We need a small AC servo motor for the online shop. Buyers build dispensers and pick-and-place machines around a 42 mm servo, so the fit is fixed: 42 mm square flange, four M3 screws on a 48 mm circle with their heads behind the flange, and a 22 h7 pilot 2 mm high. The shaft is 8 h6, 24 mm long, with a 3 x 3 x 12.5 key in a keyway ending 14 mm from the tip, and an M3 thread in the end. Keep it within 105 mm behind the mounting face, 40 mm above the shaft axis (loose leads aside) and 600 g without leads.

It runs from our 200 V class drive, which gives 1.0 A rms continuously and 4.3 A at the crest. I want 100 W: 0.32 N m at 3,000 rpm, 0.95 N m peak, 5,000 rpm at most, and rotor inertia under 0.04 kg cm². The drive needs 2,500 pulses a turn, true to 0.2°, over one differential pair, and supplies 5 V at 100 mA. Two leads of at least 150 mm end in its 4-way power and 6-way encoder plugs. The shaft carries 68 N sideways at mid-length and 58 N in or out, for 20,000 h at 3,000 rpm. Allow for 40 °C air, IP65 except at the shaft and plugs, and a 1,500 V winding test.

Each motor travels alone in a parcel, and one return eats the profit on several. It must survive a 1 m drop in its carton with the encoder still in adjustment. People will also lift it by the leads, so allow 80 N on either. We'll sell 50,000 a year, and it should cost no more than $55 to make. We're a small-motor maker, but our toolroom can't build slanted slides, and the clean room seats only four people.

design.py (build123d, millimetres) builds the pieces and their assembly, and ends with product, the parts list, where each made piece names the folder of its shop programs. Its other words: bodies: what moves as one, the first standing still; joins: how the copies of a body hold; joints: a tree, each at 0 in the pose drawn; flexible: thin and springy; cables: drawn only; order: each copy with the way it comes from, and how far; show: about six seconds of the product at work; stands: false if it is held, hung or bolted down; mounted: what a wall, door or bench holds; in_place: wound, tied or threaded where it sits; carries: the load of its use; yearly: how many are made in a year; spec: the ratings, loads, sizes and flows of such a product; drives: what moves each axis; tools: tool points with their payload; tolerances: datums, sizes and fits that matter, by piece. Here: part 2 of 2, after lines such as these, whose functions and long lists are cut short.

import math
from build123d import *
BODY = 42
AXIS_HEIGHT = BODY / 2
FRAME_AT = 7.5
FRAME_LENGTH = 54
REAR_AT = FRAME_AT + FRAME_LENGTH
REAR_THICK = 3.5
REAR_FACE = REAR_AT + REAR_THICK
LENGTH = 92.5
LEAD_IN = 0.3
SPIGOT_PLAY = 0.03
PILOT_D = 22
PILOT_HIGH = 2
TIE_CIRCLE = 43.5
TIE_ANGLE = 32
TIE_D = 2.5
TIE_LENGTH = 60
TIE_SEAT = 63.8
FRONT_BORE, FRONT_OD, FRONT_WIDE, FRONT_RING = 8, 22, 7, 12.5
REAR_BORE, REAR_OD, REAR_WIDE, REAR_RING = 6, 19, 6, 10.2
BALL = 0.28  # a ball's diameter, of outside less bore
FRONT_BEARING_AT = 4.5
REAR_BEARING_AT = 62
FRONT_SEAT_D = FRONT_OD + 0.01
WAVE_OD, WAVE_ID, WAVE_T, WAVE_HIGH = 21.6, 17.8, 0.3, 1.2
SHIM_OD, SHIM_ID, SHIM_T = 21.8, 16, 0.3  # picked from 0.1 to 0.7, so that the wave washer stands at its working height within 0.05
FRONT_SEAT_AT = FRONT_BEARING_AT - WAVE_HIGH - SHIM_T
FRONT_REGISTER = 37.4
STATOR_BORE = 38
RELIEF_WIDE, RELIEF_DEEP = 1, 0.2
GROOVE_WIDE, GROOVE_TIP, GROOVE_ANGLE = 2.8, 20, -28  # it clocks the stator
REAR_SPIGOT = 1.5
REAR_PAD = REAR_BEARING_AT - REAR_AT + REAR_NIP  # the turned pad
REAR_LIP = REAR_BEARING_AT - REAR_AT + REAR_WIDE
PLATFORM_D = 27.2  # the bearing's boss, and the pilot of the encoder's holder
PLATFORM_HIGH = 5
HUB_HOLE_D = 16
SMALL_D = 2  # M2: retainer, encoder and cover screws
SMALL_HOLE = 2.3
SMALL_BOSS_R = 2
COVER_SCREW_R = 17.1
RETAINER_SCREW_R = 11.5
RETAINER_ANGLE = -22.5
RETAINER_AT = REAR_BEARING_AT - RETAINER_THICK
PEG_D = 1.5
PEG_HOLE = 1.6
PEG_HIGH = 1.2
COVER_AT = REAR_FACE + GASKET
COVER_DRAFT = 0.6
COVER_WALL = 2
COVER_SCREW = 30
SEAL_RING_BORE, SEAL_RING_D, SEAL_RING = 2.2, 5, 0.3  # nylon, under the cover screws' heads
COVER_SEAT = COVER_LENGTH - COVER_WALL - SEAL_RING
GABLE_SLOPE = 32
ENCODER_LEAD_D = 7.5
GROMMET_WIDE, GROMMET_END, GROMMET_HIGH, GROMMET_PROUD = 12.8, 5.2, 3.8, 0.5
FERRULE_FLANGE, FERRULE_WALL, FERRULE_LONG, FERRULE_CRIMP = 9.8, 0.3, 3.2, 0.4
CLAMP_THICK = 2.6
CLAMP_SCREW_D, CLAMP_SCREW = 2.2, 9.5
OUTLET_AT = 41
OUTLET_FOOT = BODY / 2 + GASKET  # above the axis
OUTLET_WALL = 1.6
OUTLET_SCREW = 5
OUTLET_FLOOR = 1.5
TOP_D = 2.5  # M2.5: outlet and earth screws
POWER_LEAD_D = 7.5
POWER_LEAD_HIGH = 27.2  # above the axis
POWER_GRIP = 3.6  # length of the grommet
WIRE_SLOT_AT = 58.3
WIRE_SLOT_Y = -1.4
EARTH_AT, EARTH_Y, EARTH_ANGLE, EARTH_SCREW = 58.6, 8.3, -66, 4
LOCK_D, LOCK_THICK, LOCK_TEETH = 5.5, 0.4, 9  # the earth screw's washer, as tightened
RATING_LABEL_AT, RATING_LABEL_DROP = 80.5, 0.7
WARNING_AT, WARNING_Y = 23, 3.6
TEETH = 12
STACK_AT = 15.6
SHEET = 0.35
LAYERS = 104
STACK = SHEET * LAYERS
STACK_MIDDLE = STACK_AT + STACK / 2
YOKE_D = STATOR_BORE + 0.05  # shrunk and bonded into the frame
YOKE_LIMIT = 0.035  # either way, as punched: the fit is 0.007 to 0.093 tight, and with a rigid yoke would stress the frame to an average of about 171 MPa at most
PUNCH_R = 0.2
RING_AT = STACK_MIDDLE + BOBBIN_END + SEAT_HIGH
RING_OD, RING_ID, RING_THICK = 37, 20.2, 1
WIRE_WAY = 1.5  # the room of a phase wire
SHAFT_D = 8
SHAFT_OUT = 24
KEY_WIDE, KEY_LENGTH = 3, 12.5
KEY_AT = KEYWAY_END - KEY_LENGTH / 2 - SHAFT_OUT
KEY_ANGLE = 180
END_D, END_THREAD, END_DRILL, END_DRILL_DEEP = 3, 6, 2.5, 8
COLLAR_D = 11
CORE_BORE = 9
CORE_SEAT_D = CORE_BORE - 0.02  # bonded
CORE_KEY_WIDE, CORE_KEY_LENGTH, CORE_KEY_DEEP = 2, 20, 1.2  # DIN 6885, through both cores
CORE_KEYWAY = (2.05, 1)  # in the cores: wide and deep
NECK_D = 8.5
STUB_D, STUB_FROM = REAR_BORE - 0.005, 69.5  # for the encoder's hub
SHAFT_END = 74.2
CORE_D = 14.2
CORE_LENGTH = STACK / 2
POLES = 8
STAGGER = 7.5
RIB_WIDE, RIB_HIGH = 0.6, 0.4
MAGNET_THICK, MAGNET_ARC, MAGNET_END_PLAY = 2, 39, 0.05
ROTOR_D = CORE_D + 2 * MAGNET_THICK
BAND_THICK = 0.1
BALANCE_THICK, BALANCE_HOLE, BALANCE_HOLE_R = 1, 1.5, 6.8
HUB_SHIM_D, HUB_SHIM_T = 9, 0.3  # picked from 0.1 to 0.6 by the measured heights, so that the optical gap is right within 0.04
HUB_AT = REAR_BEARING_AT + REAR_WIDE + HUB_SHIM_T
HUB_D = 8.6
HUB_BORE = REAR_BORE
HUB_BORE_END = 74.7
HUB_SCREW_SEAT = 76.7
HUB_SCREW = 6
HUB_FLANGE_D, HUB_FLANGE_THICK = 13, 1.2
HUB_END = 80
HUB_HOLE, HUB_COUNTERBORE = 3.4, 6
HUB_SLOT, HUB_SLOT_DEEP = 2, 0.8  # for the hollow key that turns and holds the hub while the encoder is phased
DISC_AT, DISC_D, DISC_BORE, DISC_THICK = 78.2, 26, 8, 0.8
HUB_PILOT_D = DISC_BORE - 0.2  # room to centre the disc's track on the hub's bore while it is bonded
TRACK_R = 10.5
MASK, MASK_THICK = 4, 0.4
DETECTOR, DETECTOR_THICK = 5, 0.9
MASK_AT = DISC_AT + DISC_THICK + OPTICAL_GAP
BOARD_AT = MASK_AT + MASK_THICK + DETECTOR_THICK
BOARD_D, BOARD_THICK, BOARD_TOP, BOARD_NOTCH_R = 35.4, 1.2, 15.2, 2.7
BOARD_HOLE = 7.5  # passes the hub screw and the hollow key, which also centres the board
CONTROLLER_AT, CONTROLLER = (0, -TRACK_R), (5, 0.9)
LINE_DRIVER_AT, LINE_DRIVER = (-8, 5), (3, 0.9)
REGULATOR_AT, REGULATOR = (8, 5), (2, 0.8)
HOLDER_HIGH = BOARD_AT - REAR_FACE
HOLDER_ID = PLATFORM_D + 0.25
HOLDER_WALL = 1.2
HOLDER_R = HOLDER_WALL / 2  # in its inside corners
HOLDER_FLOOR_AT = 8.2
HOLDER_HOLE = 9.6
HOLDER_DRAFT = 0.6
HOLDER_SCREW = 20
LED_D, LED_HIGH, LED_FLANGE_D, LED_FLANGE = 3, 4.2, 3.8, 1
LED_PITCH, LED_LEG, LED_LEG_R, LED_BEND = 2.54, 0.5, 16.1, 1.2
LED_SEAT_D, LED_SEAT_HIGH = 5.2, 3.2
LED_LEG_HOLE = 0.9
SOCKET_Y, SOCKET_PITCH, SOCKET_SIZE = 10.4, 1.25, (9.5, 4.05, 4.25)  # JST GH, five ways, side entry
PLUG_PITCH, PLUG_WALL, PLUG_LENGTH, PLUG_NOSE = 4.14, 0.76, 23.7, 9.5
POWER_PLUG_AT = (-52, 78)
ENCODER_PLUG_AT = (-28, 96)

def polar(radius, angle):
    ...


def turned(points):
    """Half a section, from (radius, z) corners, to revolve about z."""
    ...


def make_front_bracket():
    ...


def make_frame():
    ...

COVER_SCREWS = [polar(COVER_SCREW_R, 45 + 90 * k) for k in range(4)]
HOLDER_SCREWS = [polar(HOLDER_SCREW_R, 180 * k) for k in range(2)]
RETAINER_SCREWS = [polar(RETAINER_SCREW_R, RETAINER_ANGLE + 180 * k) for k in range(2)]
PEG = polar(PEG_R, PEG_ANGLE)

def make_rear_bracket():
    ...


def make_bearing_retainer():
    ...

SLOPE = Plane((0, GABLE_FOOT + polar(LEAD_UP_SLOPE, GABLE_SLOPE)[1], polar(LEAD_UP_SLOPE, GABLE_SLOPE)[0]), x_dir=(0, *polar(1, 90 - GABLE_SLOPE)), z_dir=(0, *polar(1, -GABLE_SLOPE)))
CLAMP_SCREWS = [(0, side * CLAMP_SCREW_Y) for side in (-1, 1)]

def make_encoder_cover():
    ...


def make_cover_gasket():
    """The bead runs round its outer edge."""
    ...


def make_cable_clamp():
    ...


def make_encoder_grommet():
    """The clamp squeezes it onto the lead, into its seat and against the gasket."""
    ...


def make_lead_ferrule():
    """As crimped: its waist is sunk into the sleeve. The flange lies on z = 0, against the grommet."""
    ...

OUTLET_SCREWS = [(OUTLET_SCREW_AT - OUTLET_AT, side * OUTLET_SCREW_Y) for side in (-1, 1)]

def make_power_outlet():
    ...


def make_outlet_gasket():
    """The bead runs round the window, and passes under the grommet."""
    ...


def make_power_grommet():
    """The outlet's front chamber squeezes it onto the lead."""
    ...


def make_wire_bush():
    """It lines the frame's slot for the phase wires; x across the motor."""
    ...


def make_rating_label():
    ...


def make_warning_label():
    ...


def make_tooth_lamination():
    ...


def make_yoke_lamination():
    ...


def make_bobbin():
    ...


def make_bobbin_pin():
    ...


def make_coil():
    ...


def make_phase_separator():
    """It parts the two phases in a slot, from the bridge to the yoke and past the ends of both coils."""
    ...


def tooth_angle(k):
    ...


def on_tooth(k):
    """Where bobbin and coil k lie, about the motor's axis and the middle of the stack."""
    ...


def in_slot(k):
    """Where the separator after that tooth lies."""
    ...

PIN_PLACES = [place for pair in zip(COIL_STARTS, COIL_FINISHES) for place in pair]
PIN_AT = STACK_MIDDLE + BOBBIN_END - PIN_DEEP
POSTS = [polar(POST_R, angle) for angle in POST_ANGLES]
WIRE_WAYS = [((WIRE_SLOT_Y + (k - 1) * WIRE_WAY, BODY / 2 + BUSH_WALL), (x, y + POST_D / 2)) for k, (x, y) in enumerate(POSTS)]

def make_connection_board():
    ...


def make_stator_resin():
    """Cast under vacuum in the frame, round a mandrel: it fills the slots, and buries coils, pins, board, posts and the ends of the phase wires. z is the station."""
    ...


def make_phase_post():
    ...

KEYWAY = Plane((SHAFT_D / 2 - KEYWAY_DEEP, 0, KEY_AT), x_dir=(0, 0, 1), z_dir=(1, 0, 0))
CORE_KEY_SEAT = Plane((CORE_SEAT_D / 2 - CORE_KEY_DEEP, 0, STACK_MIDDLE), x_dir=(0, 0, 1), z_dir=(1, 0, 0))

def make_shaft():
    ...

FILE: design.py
def parallel_key(length, wide):
    with BuildPart() as key:
        with BuildSketch():
            SlotOverall(length, wide)
        extrude(amount=wide)
        chamfer(key.faces().sort_by(Axis.Z)[0].edges() + key.faces().sort_by(Axis.Z)[-1].edges(), 0.2)
    return key.part


def make_key():
    return parallel_key(KEY_LENGTH, KEY_WIDE)


def make_core_key():
    return parallel_key(CORE_KEY_LENGTH, CORE_KEY_WIDE)


def core_outline():
    """Ribs space the magnets. The poles stand half the stagger off the keyway, and the second core goes on end for end."""
    with BuildSketch() as outline:
        Circle(CORE_D / 2)
        with PolarLocations(CORE_D / 2, POLES, 180 / POLES + STAGGER / 2):
            RectangleRounded(2 * RIB_HIGH, RIB_WIDE, PUNCH_R)
    return outline.sketch


def core_window(bore):
    wide, deep = CORE_KEYWAY
    with BuildSketch() as window:
        Circle(bore / 2)
        RectangleRounded(CORE_BORE / 2 + deep, wide, PUNCH_R, align=(Align.MIN, Align.CENTER))
    return window.sketch


def make_rotor_core():
    with BuildPart() as core:
        extrude(core_outline(), amount=CORE_LENGTH)
        extrude(core_window(CORE_BORE), amount=CORE_LENGTH, mode=Mode.SUBTRACT)
    return core.part


def make_magnet():
    """An arc of even thickness; the stagger of the rows cancels its cogging and ripple."""
    seat, face, half = CORE_D / 2, ROTOR_D / 2, MAGNET_ARC / 2
    with BuildPart() as magnet:
        with BuildSketch(Plane.XY.offset(MAGNET_END_PLAY)):
            with BuildLine():
                ThreePointArc(polar(seat, -half), (seat, 0), polar(seat, half))
                Line(polar(seat, half), polar(face, half))
                ThreePointArc(polar(face, half), (face, 0), polar(face, -half))
                Line(polar(face, -half), polar(seat, -half))
            make_face()
        extrude(amount=CORE_LENGTH - 2 * MAGNET_END_PLAY)
    return magnet.part


def plain_ring(bore, outside, high):
    with BuildPart() as ring:
        with BuildSketch():
            Circle(outside / 2)
            Circle(bore / 2, mode=Mode.SUBTRACT)
        extrude(amount=high)
    return ring.part


def make_magnet_band():
    return plain_ring(ROTOR_D, ROTOR_D + 2 * BAND_THICK, STACK + 2 * BALANCE_THICK)


def make_balance_ring():
    """Its holes take the balancing putty."""
    with BuildPart() as ring:
        add(plain_ring(CORE_BORE, ROTOR_D, BALANCE_THICK))
        with PolarLocations(BALANCE_HOLE_R, POLES):
            Hole(BALANCE_HOLE / 2)
    return ring.part


def inner_ring(bore, ring, outside, wide):
    with BuildPart() as inner:
        add(plain_ring(bore, ring, wide))
        chamfer(inner.edges().filter_by(GeomType.CIRCLE).sort_by(SortBy.RADIUS)[:2], LEAD_IN)
        with Locations((0, 0, wide / 2)):
            Torus((bore + outside) / 4, BALL * (outside - bore) / 2 + 0.01, mode=Mode.SUBTRACT)
    return inner.part


def outer_ring(bore, ring, outside, wide):
    with BuildPart() as outer:
        add(plain_ring(ring + 0.5, outside, wide))
        chamfer(outer.edges().filter_by(GeomType.CIRCLE).sort_by(SortBy.RADIUS)[-2:], LEAD_IN)
        with Locations((0, 0, wide / 2)):
            Torus((bore + outside) / 4, BALL * (outside - bore) / 2)
    return outer.part


def make_front_bearing_inner():
    return inner_ring(FRONT_BORE, FRONT_RING, FRONT_OD, FRONT_WIDE)


def make_front_bearing_outer():
    return outer_ring(FRONT_BORE, FRONT_RING, FRONT_OD, FRONT_WIDE)


def make_rear_bearing_inner():
    return inner_ring(REAR_BORE, REAR_RING, REAR_OD, REAR_WIDE)


def make_rear_bearing_outer():
    return outer_ring(REAR_BORE, REAR_RING, REAR_OD, REAR_WIDE)


def make_shim():
    return plain_ring(SHIM_ID, SHIM_OD, SHIM_T)


def make_wave_washer():
    """Three waves, at the working height; it is 2.06 high when free."""
    wave = (WAVE_HIGH - WAVE_T) / 2
    rims = [Edge.make_spline([(*polar(d / 2, a), wave + polar(wave, 3 * a)[0]) for a in range(0, 360, 10)], periodic=True) for d in (WAVE_ID, WAVE_OD)]
    with BuildPart() as washer:
        extrude(Face.make_surface_from_curves(*rims), amount=WAVE_T, dir=(0, 0, 1))
    return washer.part


# ================================================================ encoder
def make_hub_shim():
    return plain_ring(REAR_BORE + 0.1, HUB_SHIM_D, HUB_SHIM_T)


def make_encoder_hub():
    """Its nose clamps the rear bearing's inner ring, through the shim."""
    nose, bore, flange, pilot = HUB_D / 2, HUB_BORE / 2, HUB_FLANGE_D / 2, HUB_PILOT_D / 2
    floor, seat, disc, end = (station - HUB_AT for station in (HUB_BORE_END, HUB_SCREW_SEAT, DISC_AT, HUB_END))
    with BuildPart() as hub:
        revolve(turned([(bore + LEAD_IN, 0), (nose, 0), (nose, disc - HUB_FLANGE_THICK), (flange, disc - HUB_FLANGE_THICK), (flange, disc), (pilot, disc), (pilot, end - LEAD_IN), (pilot - LEAD_IN, end),
                        (HUB_COUNTERBORE / 2, end), (HUB_COUNTERBORE / 2, seat), (HUB_HOLE / 2, seat), (HUB_HOLE / 2, floor), (bore, floor), (bore, LEAD_IN)]), Axis.Z)
        with Locations((0, 0, end)):
            Box(HUB_FLANGE_D, HUB_SLOT, HUB_SLOT_DEEP, align=(Align.CENTER, Align.CENTER, Align.MAX), mode=Mode.SUBTRACT)
    return hub.part


def make_code_disc():
    return plain_ring(DISC_BORE, DISC_D, DISC_THICK)


def slab(wide, thick):
    with BuildPart() as plate:
        Box(wide, wide, thick, align=(Align.CENTER, Align.CENTER, Align.MIN))
    return plate.part


def make_fixed_mask():
    return slab(MASK, MASK_THICK)


def make_photo_detector():
    return slab(DETECTOR, DETECTOR_THICK)


def make_controller():
    return slab(*CONTROLLER)


def make_line_driver():
    return slab(*LINE_DRIVER)


def make_regulator():
    return slab(*REGULATOR)


LED_LEGS = [(side * LED_PITCH / 2, -LED_LEG_R) for side in (-1, 1)]


def holder_plan():
    """Dust ring, screw ears and the pegs' post."""
    ring = HOLDER_ID / 2 + HOLDER_WALL
    with BuildSketch() as plan:
        Circle(ring)
        with Locations(*HOLDER_SCREWS):
            Circle(SMALL_BOSS_R + 0.1)
        with Locations(PEG):
            Circle(PEG_D - 0.2)
        fillet([v for v in plan.vertices() if abs(math.hypot(v.X, v.Y) - ring) < 0.01], HOLDER_R)
    return plan.sketch


def holder_skin():
    with BuildPart() as skin:
        for amount in (-HOLDER_FLOOR_AT, HOLDER_HIGH - HOLDER_FLOOR_AT):
            extrude(Pos(0, 0, HOLDER_FLOOR_AT) * holder_plan(), amount=amount, taper=HOLDER_DRAFT)
        # Guide for the emitter's legs
        with BuildSketch(Plane.XY.offset(HOLDER_FLOOR_AT)):
            with Locations((0, 0.8 - LED_LEG_R)):
                RectangleRounded(LED_SEAT_D, 4.4, 1)
        extrude(amount=HOLDER_WALL)
        # One peg clocks the holder on the bracket, the other the board on the holder
        with Locations((*PEG, HOLDER_HIGH / 2)):
            Cylinder(PEG_D / 2, HOLDER_HIGH + 2 * PEG_HIGH)
        pegs = [e for e in skin.edges().filter_by(GeomType.CIRCLE) if abs(e.arc_center.Z - HOLDER_HIGH / 2) > HOLDER_HIGH / 2 + 0.1]
        chamfer(pegs, LEAD_IN)
    return skin.part


def holder_hollows():
    """The rooms before and behind the floor, and every hole."""
    floor_end = HOLDER_FLOOR_AT + HOLDER_WALL
    with BuildPart() as hollows:
        with BuildSketch():
            Circle(HOLDER_ID / 2)
        extrude(amount=HOLDER_FLOOR_AT, taper=HOLDER_DRAFT)
        with BuildSketch(Plane.XY.offset(HOLDER_HIGH)):
            Circle(HOLDER_ID / 2)
        extrude(amount=floor_end - HOLDER_HIGH, taper=HOLDER_DRAFT)
        # Seat of the emitter
        with BuildSketch(Plane.XY.offset(HOLDER_FLOOR_AT)):
            with Locations((0, -TRACK_R - 1)):
                SlotCenterToCenter(2, LED_SEAT_D, rotation=90)
        extrude(amount=LED_SEAT_HIGH, taper=1, mode=Mode.SUBTRACT)
        # Round both corners of the floor, and the foot of the seat
        fillet(hollows.edges().filter_by_position(Axis.Z, HOLDER_FLOOR_AT, floor_end), HOLDER_R)
        # Gap in the skirt for its legs
        with BuildSketch():
            with Locations((0, -HOLDER_ID / 2)):
                Rectangle(LED_SEAT_D - 1, 2 * LED_SEAT_D)
        extrude(amount=HOLDER_FLOOR_AT, taper=1)
        with BuildSketch(Plane.XY.offset(HOLDER_FLOOR_AT)):
            Circle(HOLDER_HOLE / 2)
            with Locations((0, -TRACK_R)):
                Circle(LED_D / 2 + 0.04)
            with Locations(*LED_LEGS):
                Circle(LED_LEG_HOLE / 2)
        extrude(amount=LED_SEAT_HIGH)
        with BuildSketch(Plane.XY.offset(HOLDER_FLOOR_AT)):
            with Locations(*HOLDER_SCREWS):
                Circle(SMALL_HOLE / 2 - 0.03)
        screws = hollows.pending_faces
        for amount in (-HOLDER_FLOOR_AT, HOLDER_HIGH - HOLDER_FLOOR_AT):
            extrude(screws, amount=amount, taper=-HOLDER_DRAFT)
    return hollows.part


def make_encoder_holder():
    with BuildPart() as holder:
        add(holder_skin())
        add(holder_hollows(), mode=Mode.SUBTRACT)
    return holder.part


def make_emitter():
    """A 3 mm infrared diode, its flange under z = 0, with legs formed to reach the board."""
    reach, up = TRACK_R - LED_LEG_R, HOLDER_HIGH - HOLDER_FLOOR_AT + BOARD_THICK + 0.8
    with BuildPart() as led:
        Cylinder(LED_FLANGE_D / 2, LED_FLANGE, align=(Align.CENTER, Align.CENTER, Align.MAX))
        Cylinder(LED_D / 2, LED_HIGH, align=(Align.CENTER, Align.CENTER, Align.MIN))
        fillet(led.edges().sort_by(Axis.Z)[-1], LED_D / 2 - 0.1)
        for x, _ in LED_LEGS:
            with BuildLine():
                FilletPolyline((x, 0, -LED_FLANGE), (x, 0, -LED_FLANGE - LED_BEND), (x, reach, -LED_FLANGE - LED_BEND), (x, reach, up), radius=0.8)
            with BuildSketch(Plane.XY.offset(-LED_FLANGE)):
                with Locations((x, 0)):
                    Circle(LED_LEG / 2)
            sweep()
    return led.part


def board_outline():
    """Notched for the cover's bosses, and flat on top where the wires pass."""
    with BuildSketch() as outline:
        Circle(BOARD_D / 2)
        with Locations((0, BOARD_TOP)):
            Rectangle(BOARD_D, BOARD_D, align=(Align.CENTER, Align.MIN), mode=Mode.SUBTRACT)
        with Locations(*COVER_SCREWS):
            Circle(BOARD_NOTCH_R, mode=Mode.SUBTRACT)
    return outline.sketch


def make_encoder_board():
    with BuildPart() as board:
        extrude(board_outline(), amount=BOARD_THICK)
        Hole(BOARD_HOLE / 2)
        with Locations(*HOLDER_SCREWS):
            Hole(SMALL_HOLE / 2)
        with Locations(PEG):
            Hole(PEG_HOLE / 2)
        with Locations(*LED_LEGS):
            Hole(LED_LEG_HOLE / 2)
    return board.part


def make_board_socket():
    wide, deep, high = SOCKET_SIZE
    with BuildPart() as socket:
        Box(wide, deep, high, align=(Align.CENTER, Align.CENTER, Align.MIN))
        with Locations((0, deep / 2, 0.5)):
            Box(wide - 1.9, deep - 0.9, 2.6, align=(Align.CENTER, Align.MAX, Align.MIN), mode=Mode.SUBTRACT)
            Box(2, deep - 0.9, 3.2, align=(Align.CENTER, Align.MAX, Align.MIN), mode=Mode.SUBTRACT)
    return socket.part


def make_board_plug():
    """Its latch keys it in the socket."""
    wide, deep, _ = SOCKET_SIZE
    with BuildPart() as plug:
        with Locations((0, 0.9 - deep / 2, 0.5)):
            Box(wide - 1.9, 5.4, 2.6, align=(Align.CENTER, Align.MIN, Align.MIN))
            Box(2, 5.4, 3.2, align=(Align.CENTER, Align.MIN, Align.MIN))
    return plug.part


# ================================================================ standard parts
def screw(d, length, head_d, head_high, socket=0):
    """A cap screw with that hexagon socket, or else a pan head with a cross recess."""
    with BuildPart() as bolt:
        Cylinder(d / 2, length, align=(Align.CENTER, Align.CENTER, Align.MAX))
        chamfer(bolt.edges().sort_by(Axis.Z)[0], 0.12 * d)
        Cylinder(head_d / 2, head_high, align=(Align.CENTER, Align.CENTER, Align.MIN))
        fillet(bolt.edges().sort_by(Axis.Z)[-1], head_high * (0.1 if socket else 0.55))
        if socket:
            with BuildSketch(Plane.XY.offset(head_high)):
                RegularPolygon(socket / 2, 6, major_radius=False)
            extrude(amount=-0.55 * head_high, mode=Mode.SUBTRACT)
        else:
            for way in (Plane.XZ, Plane.YZ):
                with BuildSketch(way):
                    Polygon((-0.55 * d, head_high), (-0.2 * d, 0.35 * head_high), (0.2 * d, 0.35 * head_high), (0.55 * d, head_high), align=None)
                extrude(amount=0.12 * d, both=True, mode=Mode.SUBTRACT)
    return bolt.part


def make_tie_bolt():
    return screw(TIE_D, TIE_LENGTH, 4.5, 2.5, socket=2)


def make_hub_screw():
    return screw(END_D, HUB_SCREW, 5.5, 3, socket=2.5)


def make_retainer_screw():
    return screw(SMALL_D, REAR_FACE + PLATFORM_HIGH - RETAINER_AT, 4, 1.6)


def make_holder_screw():
    return screw(SMALL_D, HOLDER_SCREW, 4, 1.6)


def make_cover_screw():
    return screw(SMALL_D, COVER_SCREW, 3.8, 2, socket=1.5)


def make_sealing_washer():
    return plain_ring(SEAL_RING_BORE, SEAL_RING_D, SEAL_RING)


def make_outlet_screw():
    return screw(TOP_D, OUTLET_SCREW, 5, 2.1)


def make_earth_screw():
    return screw(TOP_D, EARTH_SCREW, 5, 2.1)


def make_lock_washer():
    with BuildPart() as washer:
        add(plain_ring(TAG_HOLE, LOCK_D, LOCK_THICK))
        with PolarLocations(LOCK_D / 2, LOCK_TEETH):
            Box(1.2, 0.3, 3 * LOCK_THICK, mode=Mode.SUBTRACT)
    return washer.part


def make_clamp_screw():
    return screw(CLAMP_SCREW_D, CLAMP_SCREW, 4.2, 1.8)


TAG_HOLE = 2.7  # screw hole
TAG_RING = 4.8  # ring's outside diameter
TAG_T = 0.3  # sheet thickness
TAG_BEND = 3.5  # from the screw to the bend
TAG_TAIL = 6.5  # from the bend to the tail's end
TAG_WIDE = 2.5  # tail width
TAG_EYE = 1.2  # wire eye
TAG_ANGLE = 45  # the tail's rise from flat


def make_earth_tag():
    with BuildPart() as tag:
        Cylinder(TAG_RING / 2, TAG_T, align=(Align.CENTER, Align.CENTER, Align.MIN))
        with Locations((TAG_BEND / 2, 0, TAG_T / 2)):
            Box(TAG_BEND, TAG_WIDE, TAG_T)
        with Locations(Location((TAG_BEND, 0, TAG_T / 2), (90, 0, 0))):
            Cylinder(TAG_T / 2, TAG_WIDE)  # rounds the bend
        with Locations(Location((TAG_BEND, 0, TAG_T / 2), (0, -TAG_ANGLE, 0))):
            with Locations(((TAG_TAIL - TAG_WIDE / 2) / 2, 0, 0)):
                Box(TAG_TAIL - TAG_WIDE / 2, TAG_WIDE, TAG_T)
            with Locations((TAG_TAIL - TAG_WIDE / 2, 0, 0)):
                Cylinder(TAG_WIDE / 2, TAG_T)
                Cylinder(TAG_EYE / 2, 3 * TAG_T, mode=Mode.SUBTRACT)
        Cylinder(TAG_HOLE / 2, 3 * TAG_T, mode=Mode.SUBTRACT)
    return tag.part


def plug_ways(columns):
    """The places of the contacts, as (x, z), with the plug lying on the floor."""
    return [((c - (columns - 1) / 2) * PLUG_PITCH, PLUG_WALL + (row + 0.5) * PLUG_PITCH) for row in range(2) for c in range(columns)]


def lead_plug(columns):
    """Two rows of contacts; the wires enter at y = 0."""
    high, back = 2 * (PLUG_PITCH + PLUG_WALL), PLUG_LENGTH - PLUG_NOSE
    with BuildPart() as plug:
        Box(columns * PLUG_PITCH + 2 * PLUG_WALL, back, high, align=(Align.CENTER, Align.MIN, Align.MIN))
        # A silo round each contact; the first is square, and keys the plug
        with BuildSketch(Plane.XZ.offset(-back)):
            with Locations(*plug_ways(columns)):
                Circle(PLUG_PITCH / 2 - 0.25)
            with Locations(plug_ways(columns)[0]):
                Rectangle(PLUG_PITCH - 0.4, PLUG_PITCH - 0.4)
        extrude(amount=-PLUG_NOSE)
        for mouth, deep in ((0, -2), (-PLUG_LENGTH, PLUG_NOSE - 2)):
            with BuildSketch(Plane.XZ.offset(mouth)):
                with Locations(*plug_ways(columns)):
                    Circle(1.3)
            extrude(amount=deep, mode=Mode.SUBTRACT)
        # Latch
        with BuildSketch(Plane.YZ):
            Polygon((back - 4, high), (back - 2, high), (back - 2, high + 1.5), (back + 4, high + 1.5), (back + 4, high + 0.5), (back + 6.5, high + 2), (back + 6.5, high + 2.6), (back - 10, high + 2.6), (back - 10, high + 1.5), (back - 4, high + 1.5), align=None)
        extrude(amount=1.7, both=True)
    return plug.part


def make_power_plug():
    return lead_plug(2)


def make_encoder_plug():
    return lead_plug(3)


# ================================================================ places
def at(station, x=0, y=0, turn=0):
    """A place on the motor's axis, or beside it: z points to the back, y up."""
    return Location(Plane((station, 0, AXIS_HEIGHT), x_dir=(0, 1, 0), z_dir=(1, 0, 0))) * Pos(x, y) * Rot(0, 0, turn)


def spot(place):
    return [round(v, 3) for v in place.position]


OUTLET = Pos(OUTLET_AT, 0, AXIS_HEIGHT + OUTLET_FOOT)
CLAMP = at(COVER_AT) * Location(SLOPE)
EARTH = Pos(EARTH_AT, EARTH_Y, BODY) * Rot(0, 0, EARTH_ANGLE)
EARTH_EYE = EARTH * Pos(TAG_BEND, 0, TAG_T / 2) * Rot(0, -TAG_ANGLE, 0) * Pos(TAG_TAIL - TAG_WIDE / 2, 0, TAG_T / 2)
SOCKET = at(BOARD_AT + BOARD_THICK, 0, SOCKET_Y)
RATING = Pos(COVER_AT, -BODY / 2, AXIS_HEIGHT - RATING_LABEL_DROP) * Rot(0, 0, COVER_DRAFT) * Pos(RATING_LABEL_AT - COVER_AT, 0) * Rot(90, 0, 0)
ROWS = [(STACK_AT, KEY_ANGLE + STAGGER / 2), (STACK_MIDDLE, KEY_ANGLE - STAGGER / 2)]
POWER_FERRULE = Pos(OUTLET_AT + OUTLET_WALL + POWER_GRIP, 0, AXIS_HEIGHT + POWER_LEAD_HIGH) * Rot(0, 90, 0)
ENCODER_FERRULE = CLAMP * Pos(0, 0, FERRULE_WALL - GROMMET_HIGH) * Rot(180, 0, 0)


# ================================================================ leads
def lead(d, finish, points, first, last):
    """A cable through points; it sets out along first and arrives along last."""
    points = [Vector(p) for p in points]
    ways = [Vector(first), *((b - a).normalized() + (c - b).normalized() for a, b, c in zip(points, points[1:], points[2:])), Vector(last)]
    return {"d": d, "finish": finish, "through": [["stator", [round(v, 3) for v in p], [round(v, 3) for v in way.normalized()]] for p, way in zip(points, ways)]}


FORWARD, BACK, DOWN, INTO_PLUG = (-1, 0, 0), (1, 0, 0), (0, 0, -1), (0, 1, 0)
OUT_OF_CLAMP = (-polar(1, GABLE_SLOPE)[1], 0, polar(1, GABLE_SLOPE)[0])
POWER_WIRE, SIGNAL_WIRE = 1.3, 0.8  # 0.5 and 0.1 mm2
POWER_Z = AXIS_HEIGHT + POWER_LEAD_HIGH
POWER_END = OUTLET_AT + OUTLET_WALL + POWER_GRIP + FERRULE_LONG
STRIPPED = 14  # bare cores behind each plug
PLUG_MIDDLE = PLUG_WALL + PLUG_PITCH
POWER_TAIL, ENCODER_TAIL = ((x, y - STRIPPED, PLUG_MIDDLE) for x, y in (POWER_PLUG_AT, ENCODER_PLUG_AT))
ENCODER_END = CLAMP * Pos(0, 0, FERRULE_WALL - GROMMET_HIGH - FERRULE_LONG)


def phase_wire(colour, post):
    """From the sleeve's end, over the top of the frame, and through bush and resin to its post."""
    top, foot = (Vector(WIRE_SLOT_AT, x, AXIS_HEIGHT + y) for x, y in WIRE_WAYS[post])
    y = (post - 1) * WIRE_WAY
    cable = lead(POWER_WIRE, colour, [(POWER_END, y, POWER_Z - 0.6), (WIRE_SLOT_AT - 4.5, 1.4 * y, POWER_Z - 0.6), top], BACK, foot - top)
    cable["through"] += lead(POWER_WIRE, colour, [top, foot], foot - top, foot - top)["through"][1:]
    return cable


def signal_wire(colour, pin):
    """From the sleeve's end, over the edge of the board and into its plug."""
    y = (2 - pin) * SOCKET_PITCH
    end = SOCKET * Pos(y, 4.2, 1.8)
    return lead(SIGNAL_WIRE, colour, [spot(ENCODER_END * Pos(0, 0.8 * y)), (BOARD_AT - 1.5, y, BODY - 2), spot(end)], [-v for v in OUT_OF_CLAMP], DOWN)


def plug_wire(d, colour, tail, plug, way):
    x, z = way
    return lead(d, colour, [(tail[0] + 0.35 * x, tail[1], PLUG_MIDDLE + 0.5 * (z - PLUG_MIDDLE)), (plug[0] + x, plug[1] + 2, z)], INTO_PLUG, INTO_PLUG)


PHASE_COLOURS = ["red plastic", "white plastic", "black plastic", "#7fb52c plastic"]  # U, V, W, earth
SIGNAL_COLOURS = ["white plastic", "black plastic", "#58b0e0 plastic", "#7a3fa0 plastic", "grey plastic"]  # 5 V, 0 V, PS, /PS, shield


def copies(name, count):
    return [f"{name}-{k}" for k in range(1, count + 1)]


def put(name, way=BACK, travel=30):
    return {"put": [name] if isinstance(name, str) else name, "from": list(way), "travel": travel}


def radial(angle):
    return [0, *(round(v, 6) for v in polar(1, angle))]


def made(folder, material, finish, **more):
    return {"folder": folder, "material": material, "finish": finish, **more}


UP = (0, 0, 1)
TOOTH_STACK, YOKE_STACK = copies("Tooth lamination", LAYERS), copies("Yoke lamination", LAYERS)
BOBBINS, COILS, MAGNETS = copies("Bobbin", TEETH), copies("Coil", TEETH), copies("Magnet", 2 * POLES)
BOBBIN_PINS, SEPARATORS = copies("Bobbin pin", 2 * TEETH), copies("Phase separator", TEETH)
ON_SHAFT = ["Balance ring-1", "Rotor core-1", "Rotor core-2", "Balance ring-2"]
BLACK = "#26282c plastic"
RADIAL_LOAD, AXIAL_LOAD = 68, 58
LOAD_POINT = [-SHAFT_OUT / 2, 0, AXIS_HEIGHT]

product = {
    "name": "AC servo motor",
    "yearly": 50000,
    "pieces": {
        "Front bracket": made("front_bracket", "aluminium A380", "aluminium"),
        "Frame": made("frame", "aluminium 6063-T6", "aluminium"),
        "Rear bracket": made("rear_bracket", "aluminium A380", "aluminium"),
        "Tie bolt, thread lock": {"bought": "ISO4762 M2.5x60", "finish": "blackened steel"},
        "Tooth lamination": made("tooth_lamination", "electrical steel M270-35A", "steel"),
        "Yoke lamination": made("yoke_lamination", "electrical steel M270-35A", "steel"),
        "Bobbin": made("bobbin", "PA6", "#e8e2cc plastic"),  # heat-stabilised; glass-filled PBT or PPS would need walls of 0.8
        "Bobbin pin": {"bought": "terminal pin 0.6 x 4.3, pointed, 5 A", "material": "phosphor bronze, tinned", "finish": "tinned", "grams": 0.01},
        "Coil": made("coil", "copper", "copper"),
        "Phase separator": made("phase_separator", "PET", "white plastic"),
        "Stator resin": {"bought": "epoxy potting resin, mineral-filled, class F, 20 kV/mm, UL 94 V-0", "material": "epoxy", "finish": "black plastic", "grams": 13.3},
        "Connection board": made("connection_board", "FR4", "green plastic"),
        "Phase post": {"bought": "turret solder terminal 1 mm, 5 A", "material": "brass, tinned", "finish": "tinned", "grams": 0.02},
        "Shaft": made("shaft", "steel C45", "bright steel"),
        "Key": {"bought": "parallel key JIS B 1301 3 x 3 x 12.5, round ends, steel C45", "material": "steel C45", "finish": "bright steel", "grams": 0.85},
        "Core key": {"bought": "parallel key DIN 6885 A 2 x 2 x 20, steel C45", "material": "steel C45", "finish": "bright steel", "grams": 0.6},
        "Rotor core": made("rotor_core", "sintered steel", "steel"),
        "Magnet": {"bought": "arc magnet NdFeB N50SH 18.1 x 6.1 x 2, nickel plated", "material": "neodymium", "finish": "nickel", "grams": 1.5},
        "Balance ring": made("balance_ring", "brass C260", "brass"),
        "Magnet band": {"bought": "glass-fibre banding tape 38.4 x 0.1, epoxy B-stage", "material": "glass fabric", "finish": "#d9d2a8 plastic", "grams": 0.42},
        "Shim": {"bought": "shim ring 16 x 22 x 0.3, steel, DIN 988", "material": "steel", "finish": "bright steel", "grams": 0.41},
        "Wave washer": {"bought": "wave spring washer for bearing 608, 21.6 x 17.8 x 0.3, 30 N", "material": "spring steel", "finish": "bright steel", "grams": 0.277, "flexible": True},
        "Front bearing inner": {"bought": "deep groove ball bearing 608ZZ 8 x 22 x 7, clearance C3", "material": "bearing steel 100Cr6", "finish": "bright steel", "grams": 3.5},
        "Front bearing outer": {"bought": "deep groove ball bearing 608ZZ 8 x 22 x 7, clearance C3", "material": "bearing steel 100Cr6", "finish": "bright steel", "grams": 8.5},
        "Rear bearing inner": {"bought": "deep groove ball bearing 626ZZ 6 x 19 x 6, clearance C3", "material": "bearing steel 100Cr6", "finish": "bright steel", "grams": 2.2},
        "Rear bearing outer": {"bought": "deep groove ball bearing 626ZZ 6 x 19 x 6, clearance C3", "material": "bearing steel 100Cr6", "finish": "bright steel", "grams": 6.2},
        "Bearing retainer": made("bearing_retainer", "steel DC01", "zinc steel"),
        "Retainer screw, thread lock": {"bought": "ISO7045 M2x10"},
        "Encoder holder": made("encoder_holder", "PBT-GF30", "#e6dcc0 plastic"),
        "Emitter LED": {"bought": "infrared LED 3 mm, 850 nm, 20 mA, collimated, formed legs", "material": "epoxy", "finish": "clear", "grams": 0.15},
        "Hub shim": {"bought": "bearing shim ring 6 x 9 x 0.3, steel", "material": "steel", "finish": "bright steel", "grams": 0.08},
        "Encoder hub": made("encoder_hub", "brass C360", "brass"),
        "Code disc": {"bought": "encoder code disc 26 x 8 x 0.8, chrome on glass, 1250 lines, index and 8-pole tracks", "material": "glass", "finish": "clear", "grams": 0.96},
        "Hub screw, thread lock": {"bought": "ISO4762 M3x6"},
        "Fixed mask": {"bought": "encoder reticle 4 x 4 x 0.4, chrome on glass", "material": "glass", "finish": "clear", "grams": 0.02},  # it comes aligned and bonded on the detector
        "Photo detector": {"bought": "six-channel optical encoder sensor chip, twofold interpolation, QFN32 5 x 5, 3.3 V", "material": "epoxy", "finish": "black plastic", "grams": 0.06},
        "Encoder board": made("encoder_board", "FR4", "green plastic"),
        "Controller": {"bought": "microcontroller, QFN32 5 x 5, 3.3 V", "material": "epoxy", "finish": "black plastic", "grams": 0.06},
        "Line driver": {"bought": "RS-485 transceiver, DFN8 3 x 3, 3.3 V", "material": "epoxy", "finish": "black plastic", "grams": 0.02},
        "Regulator": {"bought": "linear regulator 3.3 V, 150 mA, DFN6 2 x 2", "material": "epoxy", "finish": "black plastic", "grams": 0.01},
        "Board socket": {"bought": "JST SM05B-GHS-TB socket, 5 ways, 1 A", "material": "PA6", "finish": "#efe8d4 plastic", "grams": 0.2},
        "Board plug": {"bought": "JST GHR-05V-S plug with crimp contacts, 5 ways, 1 A", "material": "PBT", "finish": "white plastic", "grams": 0.15},
        "Holder screw, thread lock": {"bought": "ISO7045 M2x20"},
        "Cover gasket": made("cover_gasket", "rubber NBR", "black rubber"),
        "Encoder cover": made("encoder_cover", "PBT-GF30 V0", BLACK),
        "Cover screw, thread lock": {"bought": "ISO4762 M2x30", "finish": "blackened steel"},
        "Sealing washer": {"bought": "NYLON M2", "finish": "black plastic"},
        "Encoder grommet": made("encoder_grommet", "rubber NBR", "black rubber"),
        "Lead ferrule": {"bought": "flanged crimp ferrule for cable 7.5, 9.8 x 3.2", "material": "brass, tinned", "finish": "tinned", "grams": 0.26},
        "Cable clamp": made("cable_clamp", "PBT-GF30 V0", BLACK),
        "Clamp screw": {"bought": "TAPPING 2.2x9.5", "finish": "blackened steel"},
        "Wire bush": made("wire_bush", "rubber NBR", "black rubber"),
        "Earth tag": {"bought": "solder tag M2.5, tail bent up 45 deg", "material": "brass, tinned", "finish": "tinned", "grams": 0.076},
        "Lock washer": {"bought": "serrated lock washer DIN 6798 A 2.7, 5.5 x 0.4, zinc plated", "material": "spring steel", "finish": "zinc steel", "grams": 0.05},
        "Earth screw": {"bought": "ISO7045 M2.5x4"},
        "Outlet gasket": made("outlet_gasket", "rubber NBR", "#8a8884 rubber"),
        "Power grommet": made("power_grommet", "rubber NBR", "#8a8884 rubber"),
        "Power outlet": made("power_outlet", "PBT-GF30 V0", BLACK),
        "Outlet screw, thread lock": {"bought": "ISO7045 M2.5x5", "finish": "blackened steel"},
        "Rating label": made("rating_label", "PET", "#dcdcd6 plastic"),
        "Warning label": made("warning_label", "PET", "#d8c040 plastic"),
        "Power plug": {"bought": "plug TE 172167-1, 4 ways with crimp pins, 600 V 9 A", "material": "PA6", "finish": "#efe8d4 plastic", "grams": 2.2},
        "Encoder plug": {"bought": "plug TE 172168-1, 6 ways with crimp pins", "material": "PA6", "finish": "#efe8d4 plastic", "grams": 3},
    },

    "bodies": {
        "stator": ["Front bracket-1"],
        "rotor": ["Shaft-1", "Key-1", "Core key-1", *ON_SHAFT, *MAGNETS, "Magnet band-1", "Front bearing inner-1", "Rear bearing inner-1", "Hub shim-1", "Encoder hub-1", "Code disc-1", "Hub screw, thread lock-1"],
    },
    "joins": [
        # The laminations are baked together by their bonding varnish
        *[[a, b, "glue"] for stack in (TOOTH_STACK, YOKE_STACK) for a, b in zip(stack, stack[1:])],
        *[[tooth, yoke, "press"] for tooth, yoke in zip(TOOTH_STACK, YOKE_STACK)],
        # A shrink fit, wetted with heat-curing epoxy. At full load the frame grows 0.025 more than the yoke; the bond then holds the smallest yoke at 3 MPa, and the key carries the torque
        *[[yoke, "Frame-1", "press"] for yoke in YOKE_STACK[math.ceil(RELIEF_WIDE / SHEET):]],
        *[[coil, bobbin, "linked"] for coil, bobbin in zip(COILS, BOBBINS)],
        *[join for k, pin in enumerate(BOBBIN_PINS) for join in ([pin, BOBBINS[k // 2], "press"], [pin, COILS[k // 2], "solder"], [pin, "Connection board-1", "solder"])],
        *[[post, "Connection board-1", "solder"] for post in copies("Phase post", len(POSTS))],
        *[["Stator resin-1", part, "glue"] for part in ("Frame-1", "Connection board-1", *BOBBINS, *COILS, *SEPARATORS)],
        # Anaerobic flange sealant over each end face of the frame: it closes the bore, the tie bolts' ways and the seam under the outlet
        *[[bracket, "Frame-1", "glue"] for bracket in ("Front bracket-1", "Rear bracket-1")],
        # Retaining compound; the key sets the cores' stagger and carries their torque
        *[[part, "Shaft-1", "glue"] for part in ON_SHAFT],
        *[[ring, "Shaft-1", "press"] for ring in ("Front bearing inner-1", "Rear bearing inner-1")],
        *[[key, "Shaft-1", "press"] for key in ("Key-1", "Core key-1")],  # h9 keys in P9 ways, all drawn at size
        *[[magnet, f"Rotor core-{1 + k // POLES}", "glue"] for k, magnet in enumerate(MAGNETS)],
        *[["Magnet band-1", ring, "glue"] for ring in copies("Balance ring", 2)],
        *[["Magnet band-1", magnet, "glue"] for magnet in MAGNETS],
        ["Code disc-1", "Encoder hub-1", "glue"],
        ["Emitter LED-1", "Encoder holder-1", "glue"],
        ["Emitter LED-1", "Encoder board-1", "solder"],
        ["Photo detector-1", "Encoder board-1", "solder"],
        ["Fixed mask-1", "Photo detector-1", "glue"],
        ["Board socket-1", "Encoder board-1", "solder"],
        ["Controller-1", "Encoder board-1", "solder"],
        ["Line driver-1", "Encoder board-1", "solder"],
        ["Regulator-1", "Encoder board-1", "solder"],
        ["Board plug-1", "Board socket-1", "press"],
        ["Wire bush-1", "Frame-1", "press"],
        ["Rating label-1", "Encoder cover-1", "glue"],
        ["Warning label-1", "Frame-1", "glue"],
    ],
    "joints": [{"name": "shaft", "type": "hinge", "on": "stator", "moves": "rotor", "at": [0, 0, AXIS_HEIGHT], "axis": [1, 0, 0]}],
    # With 292 turns and 6.3 ohms a phase, and its magnets at 80 C, it gives 0.35 N m at 1.0 A rms and 1.0 at a crest of 4.3 A; 5,000 rpm at most
    "drives": [{"joint": "shaft", "by": ["Coil-1", "Magnet-1"], "rated": 0.32, "peak": 0.95, "speed": 30000}],
    "tools": [{"on": "Shaft-1", "at": LOAD_POINT, "payload_kg": round(RADIAL_LOAD / 9.81, 1)}],
    # Supply, all from the servo drive in its cabinet, which also holds the overload trip and the stop circuit:
    #   U, V, W: 200 V class inverter, 1.0 A rms rated, 4.3 A at the crest; power plug, power lead, phase posts, connection board, coils in star
    #   Earth: power plug, green-yellow core, earth tag on the frame
    #   5 V, 100 mA: encoder plug, encoder lead, board plug, encoder board, emitter and regulator, which feeds detector, controller and line driver
    #   PS and /PS: RS-485 pair from the line driver to the drive's feedback input; the shield ends on the board's screw pad
    "cables": [
        lead(POWER_LEAD_D, "black rubber", [(POWER_END, 0, POWER_Z), (OUTLET_AT - 1, 0, POWER_Z), (26, 0, 53), (15, 0, 62.4), (0, 0, 72.6), (-24, 3, 83), (-50, 14, 72), (-58, 32, 38), POWER_TAIL], FORWARD, INTO_PLUG),
        lead(ENCODER_LEAD_D, "black rubber", [spot(ENCODER_END), spot(CLAMP * Pos(0, 0, CLAMP_THICK)), (60, 2, 59), (44, 2, 65.7), (27, 2, 73.6), (12, 4, 84), (-14, 13, 90), (-34, 30, 68), (-32, 46, 28), ENCODER_TAIL], OUT_OF_CLAMP, INTO_PLUG),
        *[phase_wire(colour, post) for post, colour in enumerate(PHASE_COLOURS[:3])],
        # The earth core lies in a bow, so that it is the last to come taut
        lead(POWER_WIRE, PHASE_COLOURS[3], [(POWER_END, 0, POWER_Z + 1.2), (53.5, -0.8, POWER_Z + 2), (59.5, -3, POWER_Z + 1), spot(EARTH_EYE)], BACK, (0, 1, -0.5)),
        *[signal_wire(colour, pin) for pin, colour in enumerate(SIGNAL_COLOURS)],
        *[plug_wire(POWER_WIRE, colour, POWER_TAIL, POWER_PLUG_AT, way) for colour, way in zip(PHASE_COLOURS, plug_ways(2))],
        *[plug_wire(SIGNAL_WIRE, colour, ENCODER_TAIL, ENCODER_PLUG_AT, way) for colour, way in zip(SIGNAL_COLOURS, plug_ways(3))],
    ],
    "order": [
        put("Front bracket-1"),
        put("Shim-1"),
        put("Wave washer-1"),
        # Neither bearing passes the stator's bore, so the frame goes on between them. Each is pressed by its inner ring, with the shaft's other end on the anvil
        {"group": "motor unit", "steps": [
            put("Shaft-1"),
            put(ON_SHAFT[0], travel=62),
            put("Core key-1", radial(KEY_ANGLE), 5),
            *[put(part, travel=62) for part in ON_SHAFT[1:]],
            *[put(magnet, radial(ROWS[k // POLES][1] + k * 360 / POLES), 8) for k, magnet in enumerate(MAGNETS)],
            {"put": ["Magnet band-1"], "in_place": "wound"},
            {"group": "rear end", "steps": [
                put("Rear bracket-1"),
                put(["Rear bearing inner-1", "Rear bearing outer-1"], FORWARD, 10),
                put("Bearing retainer-1", FORWARD, 10),
                put(copies("Retainer screw, thread lock", 2), travel=10),
            ]},
            put("@rear end", travel=20),
            {"group": "wound frame", "steps": [
                put("Frame-1"),
                {"group": "stator pack", "steps": [
                    *[put(sheet, travel=5) for sheet in TOOTH_STACK],
                    *[step for k in range(TEETH) for step in (
                        {"group": f"pole {k + 1}", "steps": [put(BOBBINS[k]), put(BOBBIN_PINS[2 * k:2 * k + 2], travel=5), {"put": [COILS[k]], "in_place": "wound"}]},
                        put(f"@pole {k + 1}", radial(tooth_angle(k)), 12))],
                    {"group": "yoke", "steps": [put(sheet, travel=5) for sheet in YOKE_STACK]},
                    put("@yoke", FORWARD, 45),  # at 160 C, from the bonding oven
                    put(SEPARATORS, FORWARD, 45),
                    {"group": "connection ring", "steps": [put("Connection board-1"), put(copies("Phase post", len(POSTS)), travel=5)]},
                    put("@connection ring", travel=10),
                ]},
                put("@stator pack", travel=55),  # the frame is at 180 C, and the largest yoke has 0.05 to spare
                put("Wire bush-1", UP, 10),
                # The phase wires pass the bush and are soldered to their posts; after the resin has cured the winding is tested at 1,500 V
                {"put": ["Stator resin-1"], "in_place": "poured"},
            ]},
            put("@wound frame", FORWARD, 90),
            put(["Front bearing inner-1", "Front bearing outer-1"], FORWARD, 40),
        ]},
        put("@motor unit", travel=40),
        put(copies("Tie bolt, thread lock", 4), travel=65),
        put("Earth tag-1", UP, 10),
        {"group": "earth stud", "steps": [put("Earth screw-1", UP), put("Lock washer-1", DOWN, 6)]},
        put("@earth stud", UP, 10),
        put("Outlet gasket-1", UP, 10),
        # Each lead comes with its grommet threaded on and its ferrule crimped
        put("Power grommet-1", UP, 10),
        put("Lead ferrule-1", UP, 12),
        put("Power outlet-1", UP, 15),
        put(copies("Outlet screw, thread lock", 2), UP, 20),
        put("Hub shim-1", travel=10),
        {"group": "emitter holder", "steps": [put("Encoder holder-1"), put("Emitter LED-1", FORWARD, 20)]},
        put("@emitter holder", travel=15),
        # The disc is bonded on a spindle, with its track centred on the hub's bore within 0.005 under a microscope
        {"group": "disc unit", "steps": [put("Encoder hub-1"), put("Code disc-1", travel=8)]},
        put("@disc unit", travel=20),
        {"group": "board unit", "steps": [
            put("Encoder board-1"),
            {"group": "sensor", "steps": [put("Photo detector-1"), put("Fixed mask-1", FORWARD, 5)]},
            put("@sensor", FORWARD, 5),
            put("Board socket-1", travel=5),
            put(["Controller-1", "Line driver-1", "Regulator-1"], travel=5),
        ]},
        put("@board unit", travel=10),
        put(copies("Holder screw, thread lock", 2), travel=25),
        # Phasing: direct current from U to V and W locks the rotor; the hollow key turns the hub through the board until HU switches, and holds it
        # while the screw is tightened through the key. The controller stores the angle that is left, measured against the back-EMF
        put("Hub screw, thread lock-1", travel=15),
        put("Board plug-1", UP, 8),
        put("Cover gasket-1"),
        # The encoder lead also carries its clamp, and the cover slides over ferrule and grommet
        put("Lead ferrule-2", UP, 12),
        put("Encoder grommet-1", UP, 12),
        put("Encoder cover-1"),
        *[step for k in range(1, 5) for step in (
            {"group": f"sealed screw {k}", "steps": [put(f"Cover screw, thread lock-{k}"), put(f"Sealing washer-{k}", FORWARD, 35)]},
            put(f"@sealed screw {k}", travel=35))],
        put("Cable clamp-1", UP, 12),
        put(copies("Clamp screw", 2), OUT_OF_CLAMP, 12),
        put("Key-1", radial(KEY_ANGLE), 5),
        put("Rating label-1", (0, -1, 0), 5),
        put("Warning label-1", UP, 5),
        put(["Power plug-1", "Encoder plug-1"], UP, 15),
    ],
    "show": [
        {"move": {"shaft": 90}, "seconds": 0.7},
        {"move": {"shaft": 180}, "seconds": 0.7},
        {"move": {"shaft": 1260}, "seconds": 2.4, "steady": True},
        {"move": {"shaft": 1080}, "seconds": 0.7},
        {"move": {"shaft": 0}, "seconds": 1.8},
    ],
    "stands": False,
    "mounted": ["Front bracket-1"],
    "carries": [{"on": ["Shaft-1"], "newtons": RADIAL_LOAD}, {"on": ["Shaft-1"], "newtons": AXIAL_LOAD, "way": [1, 0, 0]}],
    # At these limits the rotor stands 0.1 at most off the stator's axis, in a gap of 0.3, and both shims stay within their sets
    "tolerances": {
        "Front bracket": {"general": "ISO 2768-mK", "datums": [[BODY / 2 - 1, 0, FRAME_AT], [(FRONT_REGISTER - SPIGOT_PLAY) / 2, 0, FRAME_AT + 1]], "features": [
            {"at": [(FRONT_REGISTER - SPIGOT_PLAY) / 2, 0, FRAME_AT + 1], "size": "h6", "ra": 1.6},
            {"at": [FRONT_SEAT_D / 2, 0, FRONT_BEARING_AT + FRONT_WIDE / 2], "size": "H6", "position": 0.02, "ra": 0.8},
            {"at": [PILOT_D / 2, 0, -PILOT_HIGH / 2], "size": "h7", "position": 0.04},
            {"at": [SHIM_ID / 2 + 1, 0, FRONT_SEAT_AT], "place": 0.03}]},
        "Frame": {"general": "ISO 2768-mK", "datums": [[BODY / 2 - 1, 0, FRAME_LENGTH], [STATOR_BORE / 2, 0, FRAME_LENGTH / 2]], "features": [
            {"at": [STATOR_BORE / 2, 0, FRAME_LENGTH / 2], "size": "JS6", "ra": 1.6},
            {"at": [FRONT_REGISTER / 2, 0, 2], "size": "H7", "position": 0.02},
            {"at": [BODY / 2 - 1, 0, 0], "place": 0.05}]},
        "Rear bracket": {"general": "ISO 2768-mK", "datums": [[BODY / 2 - 1, 0, 0], [0, (STATOR_BORE - SPIGOT_PLAY) / 2, -REAR_SPIGOT / 2]], "features": [
            {"at": [0, (STATOR_BORE - SPIGOT_PLAY) / 2, -REAR_SPIGOT / 2], "size": "h6", "ra": 1.6},
            {"at": [0, REAR_OD / 2, REAR_THICK], "size": "H6", "position": 0.02, "ra": 0.8},
            {"at": [0, PLATFORM_D / 2, REAR_THICK + 1], "size": "h8", "position": 0.04},
            {"at": [0, RETAINER_SCREW_R, REAR_PAD], "place": 0.03},
            {"at": [0, HUB_HOLE_D / 2 + 0.5, REAR_LIP], "place": 0.03},
            {"at": [0, COVER_SCREW_R, REAR_THICK], "place": 0.05}]},
        "Shaft": {"general": "ISO 2768-mK", "datums": [[0, FRONT_BORE / 2, FRONT_BEARING_AT + FRONT_WIDE / 2], [0, REAR_BORE / 2, REAR_BEARING_AT + REAR_WIDE / 2], [0, NECK_D / 2 - 0.5, REAR_BEARING_AT]], "features": [
            {"at": [0, SHAFT_D / 2, KEY_AT], "size": "h6", "position": 0.02, "ra": 0.8},
            {"at": [0, FRONT_BORE / 2, FRONT_BEARING_AT + FRONT_WIDE / 2], "size": "js5", "ra": 0.4},
            {"at": [0, REAR_BORE / 2, REAR_BEARING_AT + REAR_WIDE / 2], "size": "js5", "ra": 0.4},
            {"at": [0, CORE_SEAT_D / 2, STACK_MIDDLE], "size": "h6", "position": 0.01},
            {"at": [0, STUB_D / 2, SHAFT_END - 2], "size": "h5", "position": 0.01, "ra": 0.4},
            {"at": [0, COLLAR_D / 2 - 0.5, FRONT_BEARING_AT + FRONT_WIDE], "place": 0.05}]},
        "Rotor core": {"general": "ISO 2768-fH", "datums": [[0, CORE_D / 2 - 1, 0], [0, CORE_BORE / 2, CORE_LENGTH / 2]], "features": [
            {"at": [0, CORE_BORE / 2, CORE_LENGTH / 2], "size": "H7"}]},
        "Yoke lamination": {"general": "ISO 2768-fH", "datums": [[0, YOKE_D / 2 - 0.5, 0], [0, YOKE_D / 2, SHEET / 2]], "features": [
            {"at": [0, YOKE_D / 2, SHEET / 2], "size": [-YOKE_LIMIT, YOKE_LIMIT]}]},
        "Encoder hub": {"general": "ISO 2768-fH", "datums": [[HUB_D / 2 - 0.5, 0, 0], [HUB_BORE / 2, 0, 3]], "features": [
            {"at": [HUB_BORE / 2, 0, 3], "size": "H6", "ra": 0.8},
            {"at": [HUB_FLANGE_D / 2 - 1, 0, DISC_AT - HUB_AT], "place": 0.02}]},
        "Encoder holder": {"general": "ISO 2768-mK", "datums": [[0, (HOLDER_ID + HOLDER_WALL) / 2, 0], [0, HOLDER_ID / 2, 0.5]], "features": [
            {"at": [0, (HOLDER_ID + HOLDER_WALL) / 2, HOLDER_HIGH], "place": 0.08}]},
    },
    "spec": {
        "grams": 500,
        "volts": 200,
        "watts": 100,
        "ip": 65,  # but for the shaft and the plugs
        "rpm": 5000,
        "mates": [["Front bracket-1", "PCD 48"], ["Shaft-1", "M3"]],
        "loads": [{"on": "Shaft-1", "newtons": RADIAL_LOAD, "way": [0, 0, -1], "at": LOAD_POINT}, {"joint": "shaft", "newton_metres": 0.95}],
    },
}

if __name__ == "__main__":
    tooth, yoke, bobbin, coil = make_tooth_lamination(), make_yoke_lamination(), make_bobbin(), make_coil()
    core, magnet, balance, post = make_rotor_core(), make_magnet(), make_balance_ring(), make_phase_post()
    pin, separator, ferrule = make_bobbin_pin(), make_phase_separator(), make_lead_ferrule()
    assembly = Compound(children=[
        at(0) * make_front_bracket(),  # Front bracket-1
        at(FRAME_AT) * make_frame(),  # Frame-1
        at(REAR_AT) * make_rear_bracket(),  # Rear bracket-1
        *[at(TIE_SEAT, *polar(TIE_CIRCLE / 2, TIE_ANGLE + 90 * k)) * make_tie_bolt() for k in range(4)],  # Tie bolt, thread lock
        *[at(STACK_AT + k * SHEET, turn=GROOVE_ANGLE) * tooth for k in range(LAYERS)],  # Tooth lamination
        *[at(STACK_AT + k * SHEET, turn=GROOVE_ANGLE) * yoke for k in range(LAYERS)],  # Yoke lamination
        *[at(STACK_MIDDLE) * on_tooth(k) * bobbin for k in range(TEETH)],  # Bobbin
        *[at(STACK_MIDDLE) * on_tooth(k) * coil for k in range(TEETH)],  # Coil
        *[at(PIN_AT, *place) * pin for place in PIN_PLACES],  # Bobbin pin
        *[at(STACK_MIDDLE) * in_slot(k) * separator for k in range(TEETH)],  # Phase separator
        at(0) * make_stator_resin(),  # Stator resin-1
        at(RING_AT) * make_connection_board(),  # Connection board-1
        *[at(RING_AT + RING_THICK, *place) * post for place in POSTS],  # Phase post
        at(0, turn=KEY_ANGLE) * make_shaft(),  # Shaft-1
        at(0, turn=KEY_ANGLE) * Location(KEYWAY) * make_key(),  # Key-1
        at(0, turn=KEY_ANGLE) * Location(CORE_KEY_SEAT) * make_core_key(),  # Core key-1
        at(STACK_AT, turn=KEY_ANGLE) * core,  # Rotor core-1
        at(STACK_AT + STACK, turn=KEY_ANGLE) * Rot(180, 0, 0) * core,  # Rotor core-2
        *[at(station, turn=turn + k * 360 / POLES) * magnet for station, turn in ROWS for k in range(POLES)],  # Magnet
        *[at(station) * balance for station in (STACK_AT - BALANCE_THICK, STACK_AT + STACK)],  # Balance ring
        at(STACK_AT - BALANCE_THICK) * make_magnet_band(),  # Magnet band-1
        at(FRONT_SEAT_AT) * make_shim(),  # Shim-1
        at(FRONT_SEAT_AT + SHIM_T) * make_wave_washer(),  # Wave washer-1
        at(FRONT_BEARING_AT) * make_front_bearing_inner(),  # Front bearing inner-1
        at(FRONT_BEARING_AT) * make_front_bearing_outer(),  # Front bearing outer-1
        at(REAR_BEARING_AT) * make_rear_bearing_inner(),  # Rear bearing inner-1
        at(REAR_BEARING_AT) * make_rear_bearing_outer(),  # Rear bearing outer-1
        at(RETAINER_AT, turn=RETAINER_ANGLE) * make_bearing_retainer(),  # Bearing retainer-1
        *[at(REAR_FACE + PLATFORM_HIGH, *place) * make_retainer_screw() for place in RETAINER_SCREWS],  # Retainer screw, thread lock
        at(REAR_FACE) * make_encoder_holder(),  # Encoder holder-1
        at(REAR_FACE + HOLDER_FLOOR_AT, 0, -TRACK_R) * make_emitter(),  # Emitter LED-1
        at(HUB_AT - HUB_SHIM_T) * make_hub_shim(),  # Hub shim-1
        at(HUB_AT) * make_encoder_hub(),  # Encoder hub-1
        at(DISC_AT) * make_code_disc(),  # Code disc-1
        at(HUB_SCREW_SEAT) * make_hub_screw(),  # Hub screw, thread lock-1
        at(MASK_AT, 0, -TRACK_R) * make_fixed_mask(),  # Fixed mask-1
        at(MASK_AT + MASK_THICK, 0, -TRACK_R) * make_photo_detector(),  # Photo detector-1
        at(BOARD_AT) * make_encoder_board(),  # Encoder board-1
        at(BOARD_AT + BOARD_THICK, *CONTROLLER_AT) * make_controller(),  # Controller-1
        at(BOARD_AT + BOARD_THICK, *LINE_DRIVER_AT) * make_line_driver(),  # Line driver-1
        at(BOARD_AT + BOARD_THICK, *REGULATOR_AT) * make_regulator(),  # Regulator-1
        SOCKET * make_board_socket(),  # Board socket-1
        SOCKET * make_board_plug(),  # Board plug-1
        *[at(BOARD_AT + BOARD_THICK, *place) * make_holder_screw() for place in HOLDER_SCREWS],  # Holder screw, thread lock
        at(REAR_FACE) * make_cover_gasket(),  # Cover gasket-1
        at(COVER_AT) * make_encoder_cover(),  # Encoder cover-1
        *[at(COVER_AT + COVER_SEAT, *place) * make_sealing_washer() for place in COVER_SCREWS],  # Sealing washer
        *[at(LENGTH - COVER_WALL, *place) * make_cover_screw() for place in COVER_SCREWS],  # Cover screw, thread lock
        CLAMP * make_encoder_grommet(),  # Encoder grommet-1
        CLAMP * make_cable_clamp(),  # Cable clamp-1
        *[CLAMP * Pos(*place, CLAMP_THICK) * make_clamp_screw() for place in CLAMP_SCREWS],  # Clamp screw
        Location((WIRE_SLOT_AT, WIRE_SLOT_Y, BODY), 90) * make_wire_bush(),  # Wire bush-1
        EARTH * make_earth_tag(),  # Earth tag-1
        EARTH * Pos(0, 0, TAG_T) * make_lock_washer(),  # Lock washer-1
        EARTH * Pos(0, 0, TAG_T + LOCK_THICK) * make_earth_screw(),  # Earth screw-1
        OUTLET * make_outlet_gasket(),  # Outlet gasket-1
        OUTLET * make_power_grommet(),  # Power grommet-1
        *[place * ferrule for place in (POWER_FERRULE, ENCODER_FERRULE)],  # Lead ferrule
        OUTLET * make_power_outlet(),  # Power outlet-1
        *[OUTLET * Pos(*place, OUTLET_FLOOR) * make_outlet_screw() for place in OUTLET_SCREWS],  # Outlet screw, thread lock
        RATING * make_rating_label(),  # Rating label-1
        Pos(WARNING_AT, WARNING_Y, BODY) * make_warning_label(),  # Warning label-1
        Pos(*POWER_PLUG_AT) * make_power_plug(),  # Power plug-1
        Pos(*ENCODER_PLUG_AT) * make_encoder_plug(),  # Encoder plug-1
    ])
